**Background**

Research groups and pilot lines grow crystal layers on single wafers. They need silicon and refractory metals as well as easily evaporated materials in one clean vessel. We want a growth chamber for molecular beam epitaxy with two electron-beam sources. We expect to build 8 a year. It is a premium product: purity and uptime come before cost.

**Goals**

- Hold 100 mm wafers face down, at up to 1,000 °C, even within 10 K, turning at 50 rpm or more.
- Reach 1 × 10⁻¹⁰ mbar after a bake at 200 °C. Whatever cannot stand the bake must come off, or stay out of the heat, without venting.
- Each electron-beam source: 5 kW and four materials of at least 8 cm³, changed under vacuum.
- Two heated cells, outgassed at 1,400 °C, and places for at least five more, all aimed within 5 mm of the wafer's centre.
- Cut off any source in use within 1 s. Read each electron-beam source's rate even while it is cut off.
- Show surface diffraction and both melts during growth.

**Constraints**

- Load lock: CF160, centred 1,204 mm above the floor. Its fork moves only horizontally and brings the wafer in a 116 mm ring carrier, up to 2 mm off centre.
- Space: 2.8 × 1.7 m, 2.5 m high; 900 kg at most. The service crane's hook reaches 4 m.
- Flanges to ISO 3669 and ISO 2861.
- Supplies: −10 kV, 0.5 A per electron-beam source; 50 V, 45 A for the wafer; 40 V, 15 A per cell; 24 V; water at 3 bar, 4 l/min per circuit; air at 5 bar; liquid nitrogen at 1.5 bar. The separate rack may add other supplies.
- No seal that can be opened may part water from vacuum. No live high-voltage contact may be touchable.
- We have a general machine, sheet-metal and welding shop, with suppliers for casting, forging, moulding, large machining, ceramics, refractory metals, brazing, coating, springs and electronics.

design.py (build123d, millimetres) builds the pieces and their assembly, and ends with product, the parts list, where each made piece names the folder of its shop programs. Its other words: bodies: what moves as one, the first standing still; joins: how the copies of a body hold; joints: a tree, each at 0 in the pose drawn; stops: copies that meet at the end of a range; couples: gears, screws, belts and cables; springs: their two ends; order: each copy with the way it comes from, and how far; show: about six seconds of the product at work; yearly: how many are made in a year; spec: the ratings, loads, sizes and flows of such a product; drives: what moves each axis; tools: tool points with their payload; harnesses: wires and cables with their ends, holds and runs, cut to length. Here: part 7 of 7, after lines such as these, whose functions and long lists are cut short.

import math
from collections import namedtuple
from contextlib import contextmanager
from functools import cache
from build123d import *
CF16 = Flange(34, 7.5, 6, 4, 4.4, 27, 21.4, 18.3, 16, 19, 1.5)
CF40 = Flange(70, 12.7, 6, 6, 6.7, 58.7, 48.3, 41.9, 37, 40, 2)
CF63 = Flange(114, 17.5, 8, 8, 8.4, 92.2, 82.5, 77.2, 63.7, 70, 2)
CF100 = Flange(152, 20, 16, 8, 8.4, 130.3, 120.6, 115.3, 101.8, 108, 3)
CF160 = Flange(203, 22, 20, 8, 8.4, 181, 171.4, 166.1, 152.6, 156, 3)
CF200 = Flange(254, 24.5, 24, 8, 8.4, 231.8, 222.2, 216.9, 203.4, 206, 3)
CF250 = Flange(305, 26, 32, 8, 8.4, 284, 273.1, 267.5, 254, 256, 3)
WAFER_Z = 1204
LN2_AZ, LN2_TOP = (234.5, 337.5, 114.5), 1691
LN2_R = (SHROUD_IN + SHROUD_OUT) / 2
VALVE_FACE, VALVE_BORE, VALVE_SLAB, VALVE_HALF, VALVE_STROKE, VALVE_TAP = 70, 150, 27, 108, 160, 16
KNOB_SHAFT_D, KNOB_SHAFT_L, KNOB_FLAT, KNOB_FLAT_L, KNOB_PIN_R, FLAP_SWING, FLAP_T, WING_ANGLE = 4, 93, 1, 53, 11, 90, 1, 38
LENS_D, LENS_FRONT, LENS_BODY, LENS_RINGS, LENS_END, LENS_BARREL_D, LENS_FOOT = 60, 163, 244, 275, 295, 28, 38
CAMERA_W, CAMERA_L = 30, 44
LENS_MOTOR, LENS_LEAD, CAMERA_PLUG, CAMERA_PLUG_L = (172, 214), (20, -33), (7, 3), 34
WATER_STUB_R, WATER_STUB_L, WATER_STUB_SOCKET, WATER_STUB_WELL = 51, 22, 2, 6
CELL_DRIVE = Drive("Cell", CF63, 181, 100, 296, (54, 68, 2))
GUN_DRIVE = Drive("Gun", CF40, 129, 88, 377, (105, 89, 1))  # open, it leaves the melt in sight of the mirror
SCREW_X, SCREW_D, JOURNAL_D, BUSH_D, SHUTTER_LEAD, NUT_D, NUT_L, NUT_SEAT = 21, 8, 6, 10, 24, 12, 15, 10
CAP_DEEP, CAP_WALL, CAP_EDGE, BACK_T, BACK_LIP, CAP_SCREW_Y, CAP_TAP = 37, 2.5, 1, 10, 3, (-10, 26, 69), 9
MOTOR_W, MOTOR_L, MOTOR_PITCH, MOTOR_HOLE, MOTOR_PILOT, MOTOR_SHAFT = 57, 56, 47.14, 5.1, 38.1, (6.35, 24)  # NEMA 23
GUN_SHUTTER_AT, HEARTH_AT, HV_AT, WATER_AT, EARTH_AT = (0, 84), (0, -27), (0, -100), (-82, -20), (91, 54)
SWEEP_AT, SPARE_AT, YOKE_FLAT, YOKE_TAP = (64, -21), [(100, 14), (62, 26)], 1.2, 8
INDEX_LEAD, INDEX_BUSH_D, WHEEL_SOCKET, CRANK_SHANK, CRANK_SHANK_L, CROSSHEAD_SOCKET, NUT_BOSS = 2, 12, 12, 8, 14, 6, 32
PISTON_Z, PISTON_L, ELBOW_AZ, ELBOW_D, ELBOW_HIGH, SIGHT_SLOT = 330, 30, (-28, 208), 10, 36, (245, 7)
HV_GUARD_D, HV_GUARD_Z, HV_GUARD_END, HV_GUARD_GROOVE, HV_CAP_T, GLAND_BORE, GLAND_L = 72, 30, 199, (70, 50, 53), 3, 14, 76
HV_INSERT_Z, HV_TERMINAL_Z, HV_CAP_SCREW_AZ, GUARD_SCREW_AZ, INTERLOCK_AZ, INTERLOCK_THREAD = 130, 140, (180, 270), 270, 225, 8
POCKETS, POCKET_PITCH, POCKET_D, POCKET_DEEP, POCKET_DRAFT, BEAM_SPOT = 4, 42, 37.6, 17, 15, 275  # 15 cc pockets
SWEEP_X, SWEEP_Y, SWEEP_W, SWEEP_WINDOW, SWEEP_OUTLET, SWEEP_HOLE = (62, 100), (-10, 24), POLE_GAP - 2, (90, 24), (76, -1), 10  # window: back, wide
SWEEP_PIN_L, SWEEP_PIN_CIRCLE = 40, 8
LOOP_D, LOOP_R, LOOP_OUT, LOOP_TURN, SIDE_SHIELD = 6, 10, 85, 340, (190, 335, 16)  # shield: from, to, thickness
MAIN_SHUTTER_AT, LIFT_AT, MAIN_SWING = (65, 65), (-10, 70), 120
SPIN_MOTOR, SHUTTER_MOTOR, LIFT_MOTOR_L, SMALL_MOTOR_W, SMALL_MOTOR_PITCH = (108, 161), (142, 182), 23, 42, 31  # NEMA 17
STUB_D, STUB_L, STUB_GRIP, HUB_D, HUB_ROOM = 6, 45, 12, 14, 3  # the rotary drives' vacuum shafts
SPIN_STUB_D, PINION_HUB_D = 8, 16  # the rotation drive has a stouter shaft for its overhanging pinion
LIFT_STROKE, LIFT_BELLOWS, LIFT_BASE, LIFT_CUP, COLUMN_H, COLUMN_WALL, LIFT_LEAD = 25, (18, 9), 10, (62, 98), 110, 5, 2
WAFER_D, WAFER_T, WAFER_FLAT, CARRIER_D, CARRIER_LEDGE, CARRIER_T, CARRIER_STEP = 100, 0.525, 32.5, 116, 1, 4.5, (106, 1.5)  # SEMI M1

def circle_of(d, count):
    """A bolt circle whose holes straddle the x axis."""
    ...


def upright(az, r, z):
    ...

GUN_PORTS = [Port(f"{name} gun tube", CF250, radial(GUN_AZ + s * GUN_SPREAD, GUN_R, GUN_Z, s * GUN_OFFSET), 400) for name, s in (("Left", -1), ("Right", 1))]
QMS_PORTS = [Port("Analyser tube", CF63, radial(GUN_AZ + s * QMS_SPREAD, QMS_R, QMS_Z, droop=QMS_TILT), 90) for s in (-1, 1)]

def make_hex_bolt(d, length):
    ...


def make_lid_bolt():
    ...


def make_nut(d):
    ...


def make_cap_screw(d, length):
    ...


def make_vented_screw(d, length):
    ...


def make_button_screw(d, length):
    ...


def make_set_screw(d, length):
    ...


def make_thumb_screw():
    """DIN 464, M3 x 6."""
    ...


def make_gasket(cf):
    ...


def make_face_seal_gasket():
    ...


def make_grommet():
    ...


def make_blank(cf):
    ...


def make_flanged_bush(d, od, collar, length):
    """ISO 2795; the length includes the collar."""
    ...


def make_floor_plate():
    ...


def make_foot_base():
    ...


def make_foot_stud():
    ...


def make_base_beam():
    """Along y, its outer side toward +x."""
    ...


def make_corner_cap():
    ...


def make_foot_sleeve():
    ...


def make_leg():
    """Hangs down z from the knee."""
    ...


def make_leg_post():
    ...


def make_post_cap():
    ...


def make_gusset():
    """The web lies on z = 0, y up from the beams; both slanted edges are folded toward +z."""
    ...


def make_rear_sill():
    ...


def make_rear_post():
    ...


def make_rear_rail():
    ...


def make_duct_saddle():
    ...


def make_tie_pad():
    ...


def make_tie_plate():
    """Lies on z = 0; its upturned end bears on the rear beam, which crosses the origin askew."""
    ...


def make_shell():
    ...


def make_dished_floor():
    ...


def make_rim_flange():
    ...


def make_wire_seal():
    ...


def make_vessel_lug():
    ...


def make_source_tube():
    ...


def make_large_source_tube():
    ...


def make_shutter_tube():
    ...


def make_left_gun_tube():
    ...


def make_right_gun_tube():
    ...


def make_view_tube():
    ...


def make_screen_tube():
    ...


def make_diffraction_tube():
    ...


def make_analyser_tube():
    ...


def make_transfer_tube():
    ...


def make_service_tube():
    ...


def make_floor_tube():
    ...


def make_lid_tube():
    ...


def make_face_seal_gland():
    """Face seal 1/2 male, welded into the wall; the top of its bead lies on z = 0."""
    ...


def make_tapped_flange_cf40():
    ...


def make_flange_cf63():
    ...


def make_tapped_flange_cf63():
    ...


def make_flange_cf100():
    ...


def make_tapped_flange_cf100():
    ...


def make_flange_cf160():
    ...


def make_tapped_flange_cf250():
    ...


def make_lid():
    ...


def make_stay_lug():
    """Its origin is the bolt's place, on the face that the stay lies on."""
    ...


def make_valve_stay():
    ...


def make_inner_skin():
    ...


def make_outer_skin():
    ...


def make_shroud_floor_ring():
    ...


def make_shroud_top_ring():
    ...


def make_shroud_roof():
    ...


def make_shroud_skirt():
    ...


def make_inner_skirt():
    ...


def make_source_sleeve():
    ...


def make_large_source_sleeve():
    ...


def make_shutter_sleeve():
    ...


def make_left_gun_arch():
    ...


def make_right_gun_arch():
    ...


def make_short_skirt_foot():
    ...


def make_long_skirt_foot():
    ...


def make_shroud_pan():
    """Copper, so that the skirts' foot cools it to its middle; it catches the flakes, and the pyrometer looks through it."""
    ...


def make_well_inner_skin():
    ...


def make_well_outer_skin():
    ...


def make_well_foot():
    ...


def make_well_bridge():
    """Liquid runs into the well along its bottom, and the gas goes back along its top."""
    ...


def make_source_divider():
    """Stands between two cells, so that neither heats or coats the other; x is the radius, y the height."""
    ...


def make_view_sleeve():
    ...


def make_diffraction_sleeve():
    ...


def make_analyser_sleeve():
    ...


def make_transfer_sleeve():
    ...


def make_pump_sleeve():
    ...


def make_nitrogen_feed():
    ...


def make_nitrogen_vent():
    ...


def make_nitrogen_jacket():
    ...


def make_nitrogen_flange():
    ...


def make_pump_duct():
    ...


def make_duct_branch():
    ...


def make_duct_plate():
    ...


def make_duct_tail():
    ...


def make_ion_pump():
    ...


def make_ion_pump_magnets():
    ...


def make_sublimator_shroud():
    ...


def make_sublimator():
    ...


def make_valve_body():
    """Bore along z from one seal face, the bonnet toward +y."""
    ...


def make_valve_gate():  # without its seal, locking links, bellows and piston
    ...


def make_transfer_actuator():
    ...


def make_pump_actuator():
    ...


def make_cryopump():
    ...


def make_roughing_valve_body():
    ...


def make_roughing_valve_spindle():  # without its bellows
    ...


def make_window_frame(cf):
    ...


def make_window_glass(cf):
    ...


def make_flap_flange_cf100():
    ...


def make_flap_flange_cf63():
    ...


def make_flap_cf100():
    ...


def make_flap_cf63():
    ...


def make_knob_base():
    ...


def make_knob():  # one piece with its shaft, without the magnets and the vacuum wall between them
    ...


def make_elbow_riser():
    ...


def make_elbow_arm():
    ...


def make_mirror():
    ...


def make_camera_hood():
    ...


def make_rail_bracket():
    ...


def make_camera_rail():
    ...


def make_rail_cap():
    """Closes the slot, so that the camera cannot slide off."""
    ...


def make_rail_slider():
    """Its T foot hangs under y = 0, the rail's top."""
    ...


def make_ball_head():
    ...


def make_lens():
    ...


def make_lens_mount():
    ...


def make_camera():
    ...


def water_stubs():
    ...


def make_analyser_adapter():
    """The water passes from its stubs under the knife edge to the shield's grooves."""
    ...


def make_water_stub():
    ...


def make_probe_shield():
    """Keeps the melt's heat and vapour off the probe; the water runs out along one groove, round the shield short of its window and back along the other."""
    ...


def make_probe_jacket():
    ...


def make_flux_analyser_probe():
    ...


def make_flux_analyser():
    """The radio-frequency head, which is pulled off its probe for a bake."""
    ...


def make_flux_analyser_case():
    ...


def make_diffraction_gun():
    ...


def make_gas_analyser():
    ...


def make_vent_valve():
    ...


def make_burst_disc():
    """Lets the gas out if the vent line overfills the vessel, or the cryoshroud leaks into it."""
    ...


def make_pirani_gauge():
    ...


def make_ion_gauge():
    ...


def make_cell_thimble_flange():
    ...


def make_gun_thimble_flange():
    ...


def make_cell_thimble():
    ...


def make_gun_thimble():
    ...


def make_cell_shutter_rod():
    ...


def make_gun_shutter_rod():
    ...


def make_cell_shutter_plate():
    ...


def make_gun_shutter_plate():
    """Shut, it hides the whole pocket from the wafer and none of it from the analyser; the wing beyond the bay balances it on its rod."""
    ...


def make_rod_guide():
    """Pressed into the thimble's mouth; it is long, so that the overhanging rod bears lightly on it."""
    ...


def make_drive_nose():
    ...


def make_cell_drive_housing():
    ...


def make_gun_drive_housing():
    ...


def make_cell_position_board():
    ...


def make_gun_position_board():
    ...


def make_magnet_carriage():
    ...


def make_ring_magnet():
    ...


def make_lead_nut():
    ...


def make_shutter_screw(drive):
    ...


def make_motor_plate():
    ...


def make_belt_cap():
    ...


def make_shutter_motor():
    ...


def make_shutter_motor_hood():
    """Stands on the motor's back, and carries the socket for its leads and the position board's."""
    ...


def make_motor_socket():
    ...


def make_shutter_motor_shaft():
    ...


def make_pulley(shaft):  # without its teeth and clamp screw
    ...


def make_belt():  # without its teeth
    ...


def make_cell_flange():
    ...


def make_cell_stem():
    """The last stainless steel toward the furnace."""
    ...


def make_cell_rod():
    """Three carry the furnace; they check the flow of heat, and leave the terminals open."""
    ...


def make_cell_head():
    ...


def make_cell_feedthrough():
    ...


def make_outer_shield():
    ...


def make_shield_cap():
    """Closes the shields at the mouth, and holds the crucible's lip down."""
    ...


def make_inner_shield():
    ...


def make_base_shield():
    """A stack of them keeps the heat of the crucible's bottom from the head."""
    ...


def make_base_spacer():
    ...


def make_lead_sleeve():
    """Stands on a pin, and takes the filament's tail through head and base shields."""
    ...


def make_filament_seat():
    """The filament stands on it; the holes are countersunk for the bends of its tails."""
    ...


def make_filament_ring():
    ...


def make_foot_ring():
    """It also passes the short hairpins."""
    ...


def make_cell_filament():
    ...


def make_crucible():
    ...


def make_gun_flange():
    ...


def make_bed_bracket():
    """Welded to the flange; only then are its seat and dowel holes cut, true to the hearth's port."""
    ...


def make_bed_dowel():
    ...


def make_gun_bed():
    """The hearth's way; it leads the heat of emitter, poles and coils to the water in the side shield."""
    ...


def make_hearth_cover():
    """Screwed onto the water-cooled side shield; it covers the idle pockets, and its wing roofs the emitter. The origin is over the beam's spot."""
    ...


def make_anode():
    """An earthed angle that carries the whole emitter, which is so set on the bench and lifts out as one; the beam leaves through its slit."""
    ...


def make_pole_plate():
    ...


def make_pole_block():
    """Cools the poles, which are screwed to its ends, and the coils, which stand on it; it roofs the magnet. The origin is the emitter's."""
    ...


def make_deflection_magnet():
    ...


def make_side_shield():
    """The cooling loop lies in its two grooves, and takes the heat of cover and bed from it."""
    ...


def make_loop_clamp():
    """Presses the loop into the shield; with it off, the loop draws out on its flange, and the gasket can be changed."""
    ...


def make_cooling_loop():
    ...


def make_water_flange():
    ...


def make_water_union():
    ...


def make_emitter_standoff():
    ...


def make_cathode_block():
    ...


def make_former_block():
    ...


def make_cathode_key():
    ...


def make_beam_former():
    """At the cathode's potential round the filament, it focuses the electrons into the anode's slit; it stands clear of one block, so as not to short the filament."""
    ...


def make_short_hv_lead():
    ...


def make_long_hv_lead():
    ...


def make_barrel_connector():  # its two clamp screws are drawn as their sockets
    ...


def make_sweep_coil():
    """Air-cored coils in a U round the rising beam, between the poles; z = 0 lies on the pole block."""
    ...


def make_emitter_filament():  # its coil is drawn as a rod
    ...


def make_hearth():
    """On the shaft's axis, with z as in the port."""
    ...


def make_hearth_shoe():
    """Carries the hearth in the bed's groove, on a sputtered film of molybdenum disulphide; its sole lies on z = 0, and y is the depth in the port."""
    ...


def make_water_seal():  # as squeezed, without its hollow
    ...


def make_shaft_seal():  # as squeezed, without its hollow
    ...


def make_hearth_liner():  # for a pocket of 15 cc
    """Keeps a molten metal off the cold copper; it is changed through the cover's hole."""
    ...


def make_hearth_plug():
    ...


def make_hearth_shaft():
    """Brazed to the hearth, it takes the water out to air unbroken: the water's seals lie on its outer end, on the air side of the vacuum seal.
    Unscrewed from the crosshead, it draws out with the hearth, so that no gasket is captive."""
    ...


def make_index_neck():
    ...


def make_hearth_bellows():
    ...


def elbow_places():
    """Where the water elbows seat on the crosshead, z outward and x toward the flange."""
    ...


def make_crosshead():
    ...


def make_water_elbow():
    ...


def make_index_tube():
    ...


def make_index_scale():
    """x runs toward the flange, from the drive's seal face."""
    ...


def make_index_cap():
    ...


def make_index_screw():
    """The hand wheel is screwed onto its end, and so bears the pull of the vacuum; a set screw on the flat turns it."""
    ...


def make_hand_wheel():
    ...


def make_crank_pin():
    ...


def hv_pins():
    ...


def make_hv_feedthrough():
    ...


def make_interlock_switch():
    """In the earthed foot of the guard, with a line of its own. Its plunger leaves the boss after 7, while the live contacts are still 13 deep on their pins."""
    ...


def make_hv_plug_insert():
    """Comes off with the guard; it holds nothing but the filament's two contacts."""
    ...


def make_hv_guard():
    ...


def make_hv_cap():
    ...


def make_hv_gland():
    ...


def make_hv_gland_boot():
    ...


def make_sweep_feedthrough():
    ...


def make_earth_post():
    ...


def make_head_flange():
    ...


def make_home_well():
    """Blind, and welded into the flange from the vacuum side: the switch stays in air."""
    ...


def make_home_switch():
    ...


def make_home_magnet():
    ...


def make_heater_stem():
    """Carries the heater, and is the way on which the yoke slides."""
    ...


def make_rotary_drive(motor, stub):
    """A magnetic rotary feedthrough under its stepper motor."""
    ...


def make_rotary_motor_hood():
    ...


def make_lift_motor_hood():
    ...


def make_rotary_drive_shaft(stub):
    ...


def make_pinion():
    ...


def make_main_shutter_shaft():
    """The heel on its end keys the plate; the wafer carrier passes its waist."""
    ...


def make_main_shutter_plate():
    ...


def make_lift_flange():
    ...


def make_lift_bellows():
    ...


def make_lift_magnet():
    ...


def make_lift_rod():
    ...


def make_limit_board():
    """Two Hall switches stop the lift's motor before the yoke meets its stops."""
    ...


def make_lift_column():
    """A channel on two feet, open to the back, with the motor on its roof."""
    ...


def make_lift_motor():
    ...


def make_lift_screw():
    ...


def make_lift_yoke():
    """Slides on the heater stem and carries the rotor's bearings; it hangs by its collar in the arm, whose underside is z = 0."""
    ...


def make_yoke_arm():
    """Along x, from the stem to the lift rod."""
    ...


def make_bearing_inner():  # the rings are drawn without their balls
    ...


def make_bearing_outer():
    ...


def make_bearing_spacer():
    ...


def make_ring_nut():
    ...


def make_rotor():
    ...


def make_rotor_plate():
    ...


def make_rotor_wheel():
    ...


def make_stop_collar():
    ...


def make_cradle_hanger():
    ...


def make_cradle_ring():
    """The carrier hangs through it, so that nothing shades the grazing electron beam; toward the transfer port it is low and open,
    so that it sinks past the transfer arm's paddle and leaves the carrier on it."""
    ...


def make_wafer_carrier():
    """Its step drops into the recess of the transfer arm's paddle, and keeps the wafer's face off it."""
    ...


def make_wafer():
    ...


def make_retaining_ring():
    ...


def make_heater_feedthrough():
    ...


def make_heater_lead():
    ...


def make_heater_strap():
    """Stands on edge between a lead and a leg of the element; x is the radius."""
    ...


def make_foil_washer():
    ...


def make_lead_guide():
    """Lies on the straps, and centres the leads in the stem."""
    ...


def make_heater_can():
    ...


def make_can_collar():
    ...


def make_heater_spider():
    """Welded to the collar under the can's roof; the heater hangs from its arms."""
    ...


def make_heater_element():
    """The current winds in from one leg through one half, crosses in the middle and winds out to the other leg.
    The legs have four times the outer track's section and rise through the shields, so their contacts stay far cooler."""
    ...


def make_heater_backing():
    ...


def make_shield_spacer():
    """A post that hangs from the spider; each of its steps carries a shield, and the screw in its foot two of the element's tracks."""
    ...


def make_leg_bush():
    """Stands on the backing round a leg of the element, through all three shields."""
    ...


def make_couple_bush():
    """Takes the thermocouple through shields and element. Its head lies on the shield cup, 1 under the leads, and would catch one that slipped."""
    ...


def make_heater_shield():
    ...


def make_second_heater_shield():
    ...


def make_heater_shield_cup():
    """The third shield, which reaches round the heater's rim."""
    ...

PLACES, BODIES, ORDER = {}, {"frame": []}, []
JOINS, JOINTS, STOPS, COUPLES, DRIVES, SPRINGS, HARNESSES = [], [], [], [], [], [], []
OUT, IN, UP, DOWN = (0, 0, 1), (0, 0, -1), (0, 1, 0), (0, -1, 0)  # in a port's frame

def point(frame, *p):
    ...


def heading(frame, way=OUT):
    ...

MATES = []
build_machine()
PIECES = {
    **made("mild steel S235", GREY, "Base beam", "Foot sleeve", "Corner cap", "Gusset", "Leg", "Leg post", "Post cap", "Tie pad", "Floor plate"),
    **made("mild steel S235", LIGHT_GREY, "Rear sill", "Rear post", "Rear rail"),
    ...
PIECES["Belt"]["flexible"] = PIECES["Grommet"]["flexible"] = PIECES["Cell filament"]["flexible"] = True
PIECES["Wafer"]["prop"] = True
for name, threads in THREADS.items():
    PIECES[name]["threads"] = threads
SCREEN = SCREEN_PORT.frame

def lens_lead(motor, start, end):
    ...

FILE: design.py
def sweep_wires(k, frame):  # in vacuum
    tips = frame * Pos(*SWEEP_AT, CF250.thick - SWEEP_PIN_L)
    pins = {str(n): point(tips * p) for n, p in enumerate(circle_of(SWEEP_PIN_CIRCLE, 4), 1)}
    can = frame * Pos(*SWEEP_OUTLET, SWEEP_W / 2 - BEAM_SPOT)
    bight = point(frame, 60, 38, -115)  # slack for the work at the pins
    return {"name": f"Sweep {k}", "after": f"Sweep feedthrough-{k}",
            "ends": {"pins": {"on": f"Sweep feedthrough-{k}", "by": "screw", "at": point(tips), "out": heading(frame, IN), "pins": pins},
                     "coil": {"on": f"Sweep coil-{k}", "by": "lead", "at": point(can), "out": heading(frame)}},
            "runs": [{"via": ["pins", 255, bight, "coil"], "cover": "twisted", "dressed": True}],
            "wires": [[f"Sweep {k} {net}", f"pins.{n}", f"coil.{n}", "AWG20 PTFE white", 2] for n, net in enumerate(("X+", "X-", "Y+", "Y-"), 1)]}


def hv_cable(k, frame):
    """Its cores are clamped in the plug insert inside the guard; the gland grips and earths its screen."""
    hv = frame * Pos(*HV_AT, CF250.thick)
    tips, gland = hv * Pos(0, 0, HV_TERMINAL_Z), hv * Pos(0, 0, HV_GUARD_END + HV_CAP_T)
    pins = [point(tips, *at) for at in hv_pins()]
    cores = [(f"Filament {k} 1", "red", 25), (f"Filament {k} 2", "white", 25)]
    return {"name": f"Emitter {k}", "after": f"HV plug insert-{k}",
            "ends": {"pins": {"on": f"HV plug insert-{k}", "by": "screw", "at": point(tips), "out": heading(frame), "pins": {str(n): at for n, at in enumerate(pins, 1)}},
                     "rack": {"by": "open", "at": point(gland, 0, 0, GLAND_L + 2), "out": heading(frame, IN)}},
            "holds": {"gland": {"by": f"HV gland-{k}", "at": point(gland, 0, 0, 18), "along": heading(frame)}},
            "runs": [["pins", 78, "gland", 60, "rack"]],
            "cables": [{"kind": "2x6 screened cable, silicone, 20 kV", "d": GLAND_BORE, "from": "rack", "to": "pins",
                        "cores": [[net, str(n), str(n), colour, amps] for n, (net, colour, amps) in enumerate(cores, 1)]}]}


def water_flows(frame):
    face = frame * Pos(0, 0, CF250.thick)
    hearth = [point(face * Pos(*HEARTH_AT) * p, -25, 0, ELBOW_HIGH) for p in elbow_places()]
    shield = [point(face * Pos(*WATER_AT), 0, y, LOOP_OUT + 26) for y in (-LOOP_R, LOOP_R)]
    return [{"of": "water", "bar": 3, "in": inlet, "out": outlet} for inlet, outlet in (hearth, shield)]


FLOWS = [*water_flows(GUN_PORTS[0].frame),
         {"of": "water", "bar": 3, **{end: point(QMS_PORTS[0].frame * stub, 0, 0, WATER_STUB_L - 2) for end, stub in zip(("in", "out"), water_stubs())}},
         {"of": "liquid nitrogen", "bar": 1.5, "in": point(upright(LN2_AZ[0], LN2_R, LN2_TOP - 5)), "out": point(upright(LN2_AZ[1], LN2_R, LN2_TOP - 5))}]
HARNESSES += [
    *(harness(k, port.frame) for k, port in enumerate(GUN_PORTS, 1) for harness in (sweep_wires, hv_cable)),
    {"name": "Iris",
     "ends": {"camera": {"on": "Camera-1", "by": "mould", "at": point(SCREEN, *CAMERA_PLUG, LENS_END + CAMERA_L + CAMERA_PLUG_L), "out": heading(SCREEN)},
              "lens": {"on": "Lens-1", "by": "lead", "at": point(SCREEN, *LENS_LEAD, LENS_MOTOR[1]), "out": heading(SCREEN * Rot(12, 8, 0))}},
     "runs": [["camera", 252, *(point(SCREEN, *p) for p in ((10, 6, 392), (24, -4, 406), (38, -24, 371), (36, -42, 296), (26, -42, 254))), "lens"]],
     "cables": [lens_lead("Iris", "camera", "lens")]},
    {"name": "Zoom",
     "ends": {"lens": {"on": "Lens-1", "by": "lead", "at": point(SCREEN, -LENS_LEAD[0], LENS_LEAD[1], LENS_MOTOR[0]), "out": heading(SCREEN, IN)},
              "rack": {"by": "open", "at": point(SCREEN, -28, -137, 120), "out": heading(SCREEN, (0, 0.8, 0.6))}},
     "runs": [["lens", 128, *(point(SCREEN, *p) for p in ((-27, -56, 146), (-28, -100, 140))), "rack"]],
     "cables": [lens_lead("Zoom", "rack", "lens")]},
]
product = {
    "name": "MBE growth chamber",
    "yearly": 8,
    "pieces": PIECES,
    "bodies": BODIES,
    "joins": JOINS,
    "joints": JOINTS,
    "stops": STOPS,
    "couples": COUPLES,
    "springs": SPRINGS,
    "drives": DRIVES,
    "tools": [{"on": "Cradle ring-1", "at": [0, 0, WAFER_Z], "payload_kg": 0.3}],
    "harnesses": HARNESSES,
    "order": ORDER,
    "show": [
        {"move": {"pump valve": VALVE_STROKE, "transfer valve": VALVE_STROKE, "lift": -LIFT_STROKE, "front flap": FLAP_SWING}, "seconds": 1.2},
        {"move": {"transfer valve": 0, "lift": 0, "hearth 1": POCKET_PITCH, "hearth 2": 2 * POCKET_PITCH}, "seconds": 1.2},
        {"move": {"rotation": 180, "main shutter": MAIN_SWING, "screen flap": FLAP_SWING, "gun shutter 1": GUN_DRIVE.stroke, "cell shutter 1": CELL_DRIVE.stroke}, "seconds": 0.8},
        {"move": {"rotation": 540}, "seconds": 1.2, "steady": True},
        {"move": {"rotation": 810, "gun shutter 1": 0, "cell shutter 1": 0, "gun shutter 2": GUN_DRIVE.stroke, "cell shutter 2": CELL_DRIVE.stroke}, "seconds": 1},
        {"move": {"rotation": 1080, "gun shutter 2": 0, "cell shutter 2": 0, "main shutter": 0, "screen flap": 0, "front flap": 0}, "seconds": 1},
    ],
    "spec": {
        "size": [None, None, 2230],
        "grams": 750000,
        "mates": MATES,
        "vacuum": ["Shell-1", "Dished floor-1", "Rim flange-1", "Lid-1", "Pump duct-1"],
        "mbar": 5e-11,
        "bake_c": 200,
        "wafer": WAFER_D,
        "range_c": [20, 1000],
        "rpm": 60,
        "watts": 14100,
        "hot": {"Heater element-1": 1340, "Heater feedthrough-1": 80},  # estimates; the feedthrough stands in air, and its leads bring it under 30 W
        "flows": FLOWS,
    },
}


def copies(name, piece):
    return [at * piece for at in PLACES[name]]


if __name__ == "__main__":
    assembly = Compound(children=[
        *copies("Base beam", make_base_beam()),  # Base beam
        *copies("Foot sleeve", make_foot_sleeve()),  # Foot sleeve
        *copies("Corner cap", make_corner_cap()),  # Corner cap
        *copies("Gusset", make_gusset()),  # Gusset
        *copies("Leg", make_leg()),  # Leg
        *copies("Leg post", make_leg_post()),  # Leg post
        *copies("Post cap", make_post_cap()),  # Post cap
        *copies("Tie pad", make_tie_pad()),  # Tie pad
        *copies("Floor plate", make_floor_plate()),  # Floor plate
        *copies("Rear sill", make_rear_sill()),  # Rear sill
        *copies("Rear post", make_rear_post()),  # Rear post
        *copies("Rear rail", make_rear_rail()),  # Rear rail
        *copies("Duct saddle", make_duct_saddle()),  # Duct saddle
        *copies("Tie plate", make_tie_plate()),  # Tie plate
        *copies("Shell", make_shell()),  # Shell
        *copies("Dished floor", make_dished_floor()),  # Dished floor
        *copies("Rim flange", make_rim_flange()),  # Rim flange
        *copies("Vessel lug", make_vessel_lug()),  # Vessel lug
        *copies("Lid", make_lid()),  # Lid
        *copies("Stay lug", make_stay_lug()),  # Stay lug
        *copies("Lid tube", make_lid_tube()),  # Lid tube
        *copies("Floor tube", make_floor_tube()),  # Floor tube
        *copies("Source tube", make_source_tube()),  # Source tube
        *copies("Large source tube", make_large_source_tube()),  # Large source tube
        *copies("Shutter tube", make_shutter_tube()),  # Shutter tube
        *copies("Left gun tube", make_left_gun_tube()),  # Left gun tube
        *copies("Right gun tube", make_right_gun_tube()),  # Right gun tube
        *copies("View tube", make_view_tube()),  # View tube
        *copies("Screen tube", make_screen_tube()),  # Screen tube
        *copies("Diffraction tube", make_diffraction_tube()),  # Diffraction tube
        *copies("Analyser tube", make_analyser_tube()),  # Analyser tube
        *copies("Transfer tube", make_transfer_tube()),  # Transfer tube
        *copies("Service tube", make_service_tube()),  # Service tube
        *copies("Pump duct", make_pump_duct()),  # Pump duct
        *copies("Duct branch", make_duct_branch()),  # Duct branch
        *copies("Duct plate", make_duct_plate()),  # Duct plate
        *copies("Duct tail", make_duct_tail()),  # Duct tail
        *copies("Nitrogen jacket", make_nitrogen_jacket()),  # Nitrogen jacket
        *copies("Nitrogen flange", make_nitrogen_flange()),  # Nitrogen flange
        *copies("Nitrogen feed", make_nitrogen_feed()),  # Nitrogen feed
        *copies("Nitrogen vent", make_nitrogen_vent()),  # Nitrogen vent
        *copies("Shroud floor ring", make_shroud_floor_ring()),  # Shroud floor ring
        *copies("Shroud top ring", make_shroud_top_ring()),  # Shroud top ring
        *copies("Inner skin", make_inner_skin()),  # Inner skin
        *copies("Outer skin", make_outer_skin()),  # Outer skin
        *copies("Shroud roof", make_shroud_roof()),  # Shroud roof
        *copies("Shroud skirt", make_shroud_skirt()),  # Shroud skirt
        *copies("Source divider", make_source_divider()),  # Source divider
        *copies("Shroud pan", make_shroud_pan()),  # Shroud pan
        *copies("Inner skirt", make_inner_skirt()),  # Inner skirt
        *copies("Source sleeve", make_source_sleeve()),  # Source sleeve
        *copies("Large source sleeve", make_large_source_sleeve()),  # Large source sleeve
        *copies("Shutter sleeve", make_shutter_sleeve()),  # Shutter sleeve
        *copies("Left gun arch", make_left_gun_arch()),  # Left gun arch
        *copies("Right gun arch", make_right_gun_arch()),  # Right gun arch
        *copies("Long skirt foot", make_long_skirt_foot()),  # Long skirt foot
        *copies("Short skirt foot", make_short_skirt_foot()),  # Short skirt foot
        *copies("Well inner skin", make_well_inner_skin()),  # Well inner skin
        *copies("Well outer skin", make_well_outer_skin()),  # Well outer skin
        *copies("Well foot", make_well_foot()),  # Well foot
        *copies("Well bridge", make_well_bridge()),  # Well bridge
        *copies("View sleeve", make_view_sleeve()),  # View sleeve
        *copies("Diffraction sleeve", make_diffraction_sleeve()),  # Diffraction sleeve
        *copies("Analyser sleeve", make_analyser_sleeve()),  # Analyser sleeve
        *copies("Transfer sleeve", make_transfer_sleeve()),  # Transfer sleeve
        *copies("Pump sleeve", make_pump_sleeve()),  # Pump sleeve
        *copies("Tapped flange CF40", make_tapped_flange_cf40()),  # Tapped flange CF40
        *copies("Flange CF63", make_flange_cf63()),  # Flange CF63
        *copies("Tapped flange CF63", make_tapped_flange_cf63()),  # Tapped flange CF63
        *copies("Flange CF100", make_flange_cf100()),  # Flange CF100
        *copies("Tapped flange CF100", make_tapped_flange_cf100()),  # Tapped flange CF100
        *copies("Flange CF160", make_flange_cf160()),  # Flange CF160
        *copies("Tapped flange CF250", make_tapped_flange_cf250()),  # Tapped flange CF250
        *copies("Head flange", make_head_flange()),  # Head flange
        *copies("Analyser adapter", make_analyser_adapter()),  # Analyser adapter
        *copies("Probe shield", make_probe_shield()),  # Probe shield
        *copies("Probe jacket", make_probe_jacket()),  # Probe jacket
        *copies("Water stub", make_water_stub()),  # Water stub
        *copies("Face seal gland", make_face_seal_gland()),  # Face seal gland
        *copies("Flap flange CF100", make_flap_flange_cf100()),  # Flap flange CF100
        *copies("Flap flange CF63", make_flap_flange_cf63()),  # Flap flange CF63
        *copies("Flap CF100", make_flap_cf100()),  # Flap CF100
        *copies("Flap CF63", make_flap_cf63()),  # Flap CF63
        *copies("Elbow arm", make_elbow_arm()),  # Elbow arm
        *copies("Elbow riser", make_elbow_riser()),  # Elbow riser
        *copies("Valve stay", make_valve_stay()),  # Valve stay
        *copies("Cell thimble", make_cell_thimble()),  # Cell thimble
        *copies("Gun thimble", make_gun_thimble()),  # Gun thimble
        *copies("Cell thimble flange", make_cell_thimble_flange()),  # Cell thimble flange
        *copies("Gun thimble flange", make_gun_thimble_flange()),  # Gun thimble flange
        *copies("Cell flange", make_cell_flange()),  # Cell flange
        *copies("Cell stem", make_cell_stem()),  # Cell stem
        *copies("Cell rod", make_cell_rod()),  # Cell rod
        *copies("Cell head", make_cell_head()),  # Cell head
        *copies("Gun bed", make_gun_bed()),  # Gun bed
        *copies("Bed bracket", make_bed_bracket()),  # Bed bracket
        *copies("Pole block", make_pole_block()),  # Pole block
        *copies("Hearth cover", make_hearth_cover()),  # Hearth cover
        *copies("Side shield", make_side_shield()),  # Side shield
        *copies("Cooling loop", make_cooling_loop()),  # Cooling loop
        *copies("Loop clamp", make_loop_clamp()),  # Loop clamp
        *copies("Water flange", make_water_flange()),  # Water flange
        *copies("Index neck", make_index_neck()),  # Index neck
        *copies("Hearth bellows", make_hearth_bellows()),  # Hearth bellows
        *copies("Hearth shaft", make_hearth_shaft()),  # Hearth shaft
        *copies("Crosshead", make_crosshead()),  # Crosshead
        *copies("Crank pin", make_crank_pin()),  # Crank pin
        *copies("Earth post", make_earth_post()),  # Earth post
        *copies("Index scale", make_index_scale()),  # Index scale
        *copies("Heater stem", make_heater_stem()),  # Heater stem
        *copies("Lift flange", make_lift_flange()),  # Lift flange
        *copies("Lift bellows", make_lift_bellows()),  # Lift bellows
        *copies("Lift rod", make_lift_rod()),  # Lift rod
        *copies("Rotor", make_rotor()),  # Rotor
        *copies("Rotor plate", make_rotor_plate()),  # Rotor plate
        *copies("Rotor wheel", make_rotor_wheel()),  # Rotor wheel
        *copies("Bearing spacer", make_bearing_spacer()),  # Bearing spacer
        *copies("Ring nut", make_ring_nut()),  # Ring nut
        *copies("Stop collar", make_stop_collar()),  # Stop collar
        *copies("Main shutter shaft", make_main_shutter_shaft()),  # Main shutter shaft
        *copies("Mirror", make_mirror()),  # Mirror
        *copies("Gun flange", make_gun_flange()),  # Gun flange
        *copies("Cell shutter rod", make_cell_shutter_rod()),  # Cell shutter rod
        *copies("Gun shutter rod", make_gun_shutter_rod()),  # Gun shutter rod
        *copies("Pole plate", make_pole_plate()),  # Pole plate
        *copies("Cell drive housing", make_cell_drive_housing()),  # Cell drive housing
        *copies("Gun drive housing", make_gun_drive_housing()),  # Gun drive housing
        *copies("Magnet carriage", make_magnet_carriage()),  # Magnet carriage
        *copies("Index tube", make_index_tube()),  # Index tube
        *copies("Index cap", make_index_cap()),  # Index cap
        *copies("Hand wheel", make_hand_wheel()),  # Hand wheel
        *copies("HV guard", make_hv_guard()),  # HV guard
        *copies("Lift column", make_lift_column()),  # Lift column
        *copies("Rotary motor hood", make_rotary_motor_hood()),  # Rotary motor hood
        *copies("Lift motor hood", make_lift_motor_hood()),  # Lift motor hood
        *copies("Camera rail", make_camera_rail()),  # Camera rail
        *copies("Rail cap", make_rail_cap()),  # Rail cap
        *copies("Rail slider", make_rail_slider()),  # Rail slider
        *copies("Drive nose", make_drive_nose()),  # Drive nose
        *copies("Motor plate", make_motor_plate()),  # Motor plate
        *copies("Shutter motor hood", make_shutter_motor_hood()),  # Shutter motor hood
        *copies("Camera hood", make_camera_hood()),  # Camera hood
        *copies("Rail bracket", make_rail_bracket()),  # Rail bracket
        *copies("Belt cap", make_belt_cap()),  # Belt cap
        *copies("HV cap", make_hv_cap()),  # HV cap
        *copies("Rod guide", make_rod_guide()),  # Rod guide

        *copies("Lift yoke", make_lift_yoke()),  # Lift yoke
        *copies("Yoke arm", make_yoke_arm()),  # Yoke arm
        *copies("Pinion", make_pinion()),  # Pinion
        *copies("Hearth", make_hearth()),  # Hearth
        *copies("Hearth plug", make_hearth_plug()),  # Hearth plug
        *copies("Short HV lead", make_short_hv_lead()),  # Short HV lead
        *copies("Long HV lead", make_long_hv_lead()),  # Long HV lead
        *copies("Cathode block", make_cathode_block()),  # Cathode block
        *copies("Former block", make_former_block()),  # Former block
        *copies("Beam former", make_beam_former()),  # Beam former
        *copies("Hearth shoe", make_hearth_shoe()),  # Hearth shoe
        *copies("Anode", make_anode()),  # Anode
        *copies("Heater can", make_heater_can()),  # Heater can
        *copies("Heater lead", make_heater_lead()),  # Heater lead
        *copies("Heater strap", make_heater_strap()),  # Heater strap
        *copies("Lead guide", make_lead_guide()),  # Lead guide
        *copies("Can collar", make_can_collar()),  # Can collar
        *copies("Heater spider", make_heater_spider()),  # Heater spider
        *copies("Home well", make_home_well()),  # Home well
        *copies("Cradle ring", make_cradle_ring()),  # Cradle ring
        *copies("Cradle hanger", make_cradle_hanger()),  # Cradle hanger
        *copies("Wafer carrier", make_wafer_carrier()),  # Wafer carrier
        *copies("Retaining ring", make_retaining_ring()),  # Retaining ring
        *copies("Main shutter plate", make_main_shutter_plate()),  # Main shutter plate
        *copies("Cell shutter plate", make_cell_shutter_plate()),  # Cell shutter plate
        *copies("Gun shutter plate", make_gun_shutter_plate()),  # Gun shutter plate
        *copies("Inner shield", make_inner_shield()),  # Inner shield
        *copies("Outer shield", make_outer_shield()),  # Outer shield
        *copies("Shield cap", make_shield_cap()),  # Shield cap
        *copies("Base shield", make_base_shield()),  # Base shield
        *copies("Base spacer", make_base_spacer()),  # Base spacer
        *copies("Cell filament", make_cell_filament()),  # Cell filament
        *copies("Heater shield", make_heater_shield()),  # Heater shield
        *copies("Second heater shield", make_second_heater_shield()),  # Second heater shield
        *copies("Heater shield cup", make_heater_shield_cup()),  # Heater shield cup
        *copies("Heater element", make_heater_element()),  # Heater element
        *copies("Hearth liner", make_hearth_liner()),  # Hearth liner
        *copies("Crucible", make_crucible()),  # Crucible
        *copies("Filament ring", make_filament_ring()),  # Filament ring
        *copies("Foot ring", make_foot_ring()),  # Foot ring
        *copies("Filament seat", make_filament_seat()),  # Filament seat
        *copies("Lead sleeve", make_lead_sleeve()),  # Lead sleeve
        *copies("Heater backing", make_heater_backing()),  # Heater backing
        *copies("Shield spacer", make_shield_spacer()),  # Shield spacer
        *copies("Leg bush", make_leg_bush()),  # Leg bush
        *copies("Couple bush", make_couple_bush()),  # Couple bush
        *copies("Cell position board", make_cell_position_board()),  # Cell position board
        *copies("Gun position board", make_gun_position_board()),  # Gun position board
        *copies("Limit board", make_limit_board()),  # Limit board
        *copies("Lock nut M16", make_nut(16)),  # Lock nut M16
        *copies("Bolt M10x16", make_hex_bolt(10, 16)),  # Bolt M10x16
        *copies("Bolt M8x16", make_hex_bolt(8, 16)),  # Bolt M8x16
        *copies("Bolt M12x30", make_hex_bolt(12, 30)),  # Bolt M12x30
        *copies("Nut M10", make_nut(10)),  # Nut M10
        *copies("Screw M4x16", make_cap_screw(4, 16)),  # Screw M4x16
        *copies("Screw M4x20", make_cap_screw(4, 20)),  # Screw M4x20
        *copies("Set screw M4x8", make_set_screw(4, 8)),  # Set screw M4x8
        *copies("Screw M3x8", make_cap_screw(3, 8)),  # Screw M3x8
        *copies("Button screw M3x8", make_button_screw(3, 8)),  # Button screw M3x8
        *copies("Screw M4x12", make_cap_screw(4, 12)),  # Screw M4x12
        *copies("Set screw M4x5", make_set_screw(4, 5)),  # Set screw M4x5
        *copies("Set screw M5x5", make_set_screw(5, 5)),  # Set screw M5x5
        *copies("Bolt M6x20", make_hex_bolt(6, 20)),  # Bolt M6x20
        *copies("Screw M6x10", make_cap_screw(6, 10)),  # Screw M6x10
        *copies("Bolt M8x35", make_hex_bolt(8, 35)),  # Bolt M8x35
        *copies("Bolt M8x45", make_hex_bolt(8, 45)),  # Bolt M8x45
        *copies("Nut M8", make_nut(8)),  # Nut M8
        *copies("Bolt M8x55", make_hex_bolt(8, 55)),  # Bolt M8x55
        *copies("Bolt M8x70", make_hex_bolt(8, 70)),  # Bolt M8x70
        *copies("Bolt M8x60", make_hex_bolt(8, 60)),  # Bolt M8x60
        *copies("Bolt M8x20", make_hex_bolt(8, 20)),  # Bolt M8x20
        *copies("Screw M3x6", make_cap_screw(3, 6)),  # Screw M3x6
        *copies("Set screw M6x16", make_set_screw(6, 16)),  # Set screw M6x16
        *copies("Screw M6x20", make_cap_screw(6, 20)),  # Screw M6x20
        *copies("Screw M4x30", make_cap_screw(4, 30)),  # Screw M4x30
        *copies("Screw M5x40", make_cap_screw(5, 40)),  # Screw M5x40
        *copies("Screw M8x30", make_cap_screw(8, 30)),  # Screw M8x30
        *copies("Bed dowel", make_bed_dowel()),  # Bed dowel
        *copies("Standoff screw", make_vented_screw(4, 8)),  # Standoff screw
        *copies("Vented screw M4x12", make_vented_screw(4, 12)),  # Vented screw M4x12
        *copies("Vented screw M6x20", make_vented_screw(6, 20)),  # Vented screw M6x20
        *copies("Cathode screw", make_vented_screw(4, 20)),  # Cathode screw
        *copies("Vented screw M6x80", make_vented_screw(6, 80)),  # Vented screw M6x80
        *copies("Vented screw M6x70", make_vented_screw(6, 70)),  # Vented screw M6x70
        *copies("Thumb screw", make_thumb_screw()),  # Thumb screw
        *copies("Gasket CF16", make_gasket(CF16)),  # Gasket CF16
        *copies("Gasket CF40", make_gasket(CF40)),  # Gasket CF40
        *copies("Gasket CF63", make_gasket(CF63)),  # Gasket CF63
        *copies("Gasket CF100", make_gasket(CF100)),  # Gasket CF100
        *copies("Gasket CF160", make_gasket(CF160)),  # Gasket CF160
        *copies("Gasket CF200", make_gasket(CF200)),  # Gasket CF200
        *copies("Gasket CF250", make_gasket(CF250)),  # Gasket CF250
        *copies("Face seal gasket", make_face_seal_gasket()),  # Face seal gasket
        *copies("Grommet", make_grommet()),  # Grommet
        *copies("Wire seal", make_wire_seal()),  # Wire seal
        *copies("Lid bolt", make_lid_bolt()),  # Lid bolt
        *copies("Heater screw", make_cap_screw(3, 8)),  # Heater screw
        *copies("Filament screw", make_set_screw(3, 6)),  # Filament screw
        *copies("Lead set screw", make_set_screw(4, 8)),  # Lead set screw
        *copies("Terminal screw", make_cap_screw(3, 12)),  # Terminal screw
        *copies("Ceramic screw", make_cap_screw(3, 12)),  # Ceramic screw
        *copies("Foil washer", make_foil_washer()),  # Foil washer
        *copies("Barrel connector", make_barrel_connector()),  # Barrel connector
        *copies("Water seal", make_water_seal()),  # Water seal
        *copies("Shaft seal", make_shaft_seal()),  # Shaft seal
        *copies("Blank CF16", make_blank(CF16)),  # Blank CF16
        *copies("Blank CF63", make_blank(CF63)),  # Blank CF63
        *copies("Blank CF100", make_blank(CF100)),  # Blank CF100
        *copies("Foot base", make_foot_base()),  # Foot base
        *copies("Foot stud", make_foot_stud()),  # Foot stud
        *copies("Window CF100 frame", make_window_frame(CF100)),  # Window CF100 frame
        *copies("Window CF100 glass", make_window_glass(CF100)),  # Window CF100 glass
        *copies("Window CF63 frame", make_window_frame(CF63)),  # Window CF63 frame
        *copies("Window CF63 glass", make_window_glass(CF63)),  # Window CF63 glass
        *copies("Screen frame", make_window_frame(CF100)),  # Screen frame
        *copies("Screen glass", make_window_glass(CF100)),  # Screen glass
        *copies("Knob base", make_knob_base()),  # Knob base
        *copies("Knob", make_knob()),  # Knob
        *copies("Transfer valve body", make_valve_body()),  # Transfer valve body
        *copies("Transfer valve gate", make_valve_gate()),  # Transfer valve gate
        *copies("Transfer valve actuator", make_transfer_actuator()),  # Transfer valve actuator
        *copies("Pump valve body", make_valve_body()),  # Pump valve body
        *copies("Pump valve gate", make_valve_gate()),  # Pump valve gate
        *copies("Pump valve actuator", make_pump_actuator()),  # Pump valve actuator
        *copies("Motor socket", make_motor_socket()),  # Motor socket
        *copies("Ion pump", make_ion_pump()),  # Ion pump
        *copies("Ion pump magnets", make_ion_pump_magnets()),  # Ion pump magnets
        *copies("Sublimator shroud", make_sublimator_shroud()),  # Sublimator shroud
        *copies("Sublimator", make_sublimator()),  # Sublimator
        *copies("Cryopump", make_cryopump()),  # Cryopump
        *copies("Flux analyser", make_flux_analyser()),  # Flux analyser
        *copies("Flux analyser probe", make_flux_analyser_probe()),  # Flux analyser probe
        *copies("Flux analyser case", make_flux_analyser_case()),  # Flux analyser case
        *copies("Gas analyser", make_gas_analyser()),  # Gas analyser
        *copies("Ion gauge", make_ion_gauge()),  # Ion gauge
        *copies("Vent valve", make_vent_valve()),  # Vent valve
        *copies("Burst disc", make_burst_disc()),  # Burst disc
        *copies("Roughing valve body", make_roughing_valve_body()),  # Roughing valve body
        *copies("Roughing valve spindle", make_roughing_valve_spindle()),  # Roughing valve spindle
        *copies("Pirani gauge", make_pirani_gauge()),  # Pirani gauge
        *copies("Home switch", make_home_switch()),  # Home switch
        *copies("Home magnet", make_home_magnet()),  # Home magnet
        *copies("Diffraction gun", make_diffraction_gun()),  # Diffraction gun
        *copies("Lens", make_lens()),  # Lens
        *copies("Lens mount", make_lens_mount()),  # Lens mount
        *copies("Camera", make_camera()),  # Camera
        *copies("Ball head", make_ball_head()),  # Ball head
        *copies("Shutter motor", make_shutter_motor()),  # Shutter motor
        *copies("Shutter motor shaft", make_shutter_motor_shaft()),  # Shutter motor shaft
        *copies("Cell shutter screw", make_shutter_screw(CELL_DRIVE)),  # Cell shutter screw
        *copies("Gun shutter screw", make_shutter_screw(GUN_DRIVE)),  # Gun shutter screw
        *copies("Shutter nut", make_lead_nut()),  # Shutter nut
        *copies("Index screw", make_index_screw()),  # Index screw
        *copies("Index nut", make_lead_nut()),  # Index nut
        *copies("Lift motor", make_lift_motor()),  # Lift motor
        *copies("Lift screw", make_lift_screw()),  # Lift screw
        *copies("Lift nut", make_lead_nut()),  # Lift nut
        *copies("Rotation drive", make_rotary_drive(SPIN_MOTOR, SPIN_STUB_D)),  # Rotation drive
        *copies("Rotation drive shaft", make_rotary_drive_shaft(SPIN_STUB_D)),  # Rotation drive shaft
        *copies("Main shutter drive", make_rotary_drive(SHUTTER_MOTOR, STUB_D)),  # Main shutter drive
        *copies("Main shutter drive shaft", make_rotary_drive_shaft(STUB_D)),  # Main shutter drive shaft
        *copies("Bearing inner ring", make_bearing_inner()),  # Bearing inner ring
        *copies("Bearing outer ring", make_bearing_outer()),  # Bearing outer ring
        *copies("Screw bush", make_flanged_bush(JOURNAL_D, BUSH_D, 14, 6)),  # Screw bush
        *copies("Locating bush", make_flanged_bush(JOURNAL_D, BUSH_D, 14, BACK_T + 2)),  # Locating bush
        *copies("Index bush", make_flanged_bush(SCREW_D, INDEX_BUSH_D, 16, 16)),  # Index bush
        *copies("Pulley", make_pulley(JOURNAL_D)),  # Pulley
        *copies("Motor pulley", make_pulley(MOTOR_SHAFT[0])),  # Motor pulley
        *copies("Belt", make_belt()),  # Belt
        *copies("Ring magnet", make_ring_magnet()),  # Ring magnet
        *copies("Lift magnet", make_lift_magnet()),  # Lift magnet
        *copies("Deflection magnet", make_deflection_magnet()),  # Deflection magnet
        *copies("Sweep coil", make_sweep_coil()),  # Sweep coil
        *copies("Emitter standoff", make_emitter_standoff()),  # Emitter standoff
        *copies("Cathode key", make_cathode_key()),  # Cathode key
        *copies("Emitter filament", make_emitter_filament()),  # Emitter filament
        *copies("HV feedthrough", make_hv_feedthrough()),  # HV feedthrough
        *copies("HV plug insert", make_hv_plug_insert()),  # HV plug insert
        *copies("Interlock switch", make_interlock_switch()),  # Interlock switch
        *copies("HV gland", make_hv_gland()),  # HV gland
        *copies("HV gland boot", make_hv_gland_boot()),  # HV gland boot
        *copies("Sweep feedthrough", make_sweep_feedthrough()),  # Sweep feedthrough
        *copies("Cell feedthrough", make_cell_feedthrough()),  # Cell feedthrough
        *copies("Heater feedthrough", make_heater_feedthrough()),  # Heater feedthrough
        *copies("Water union", make_water_union()),  # Water union
        *copies("Water elbow", make_water_elbow()),  # Water elbow
        *copies("Wafer", make_wafer()),  # Wafer
    ])
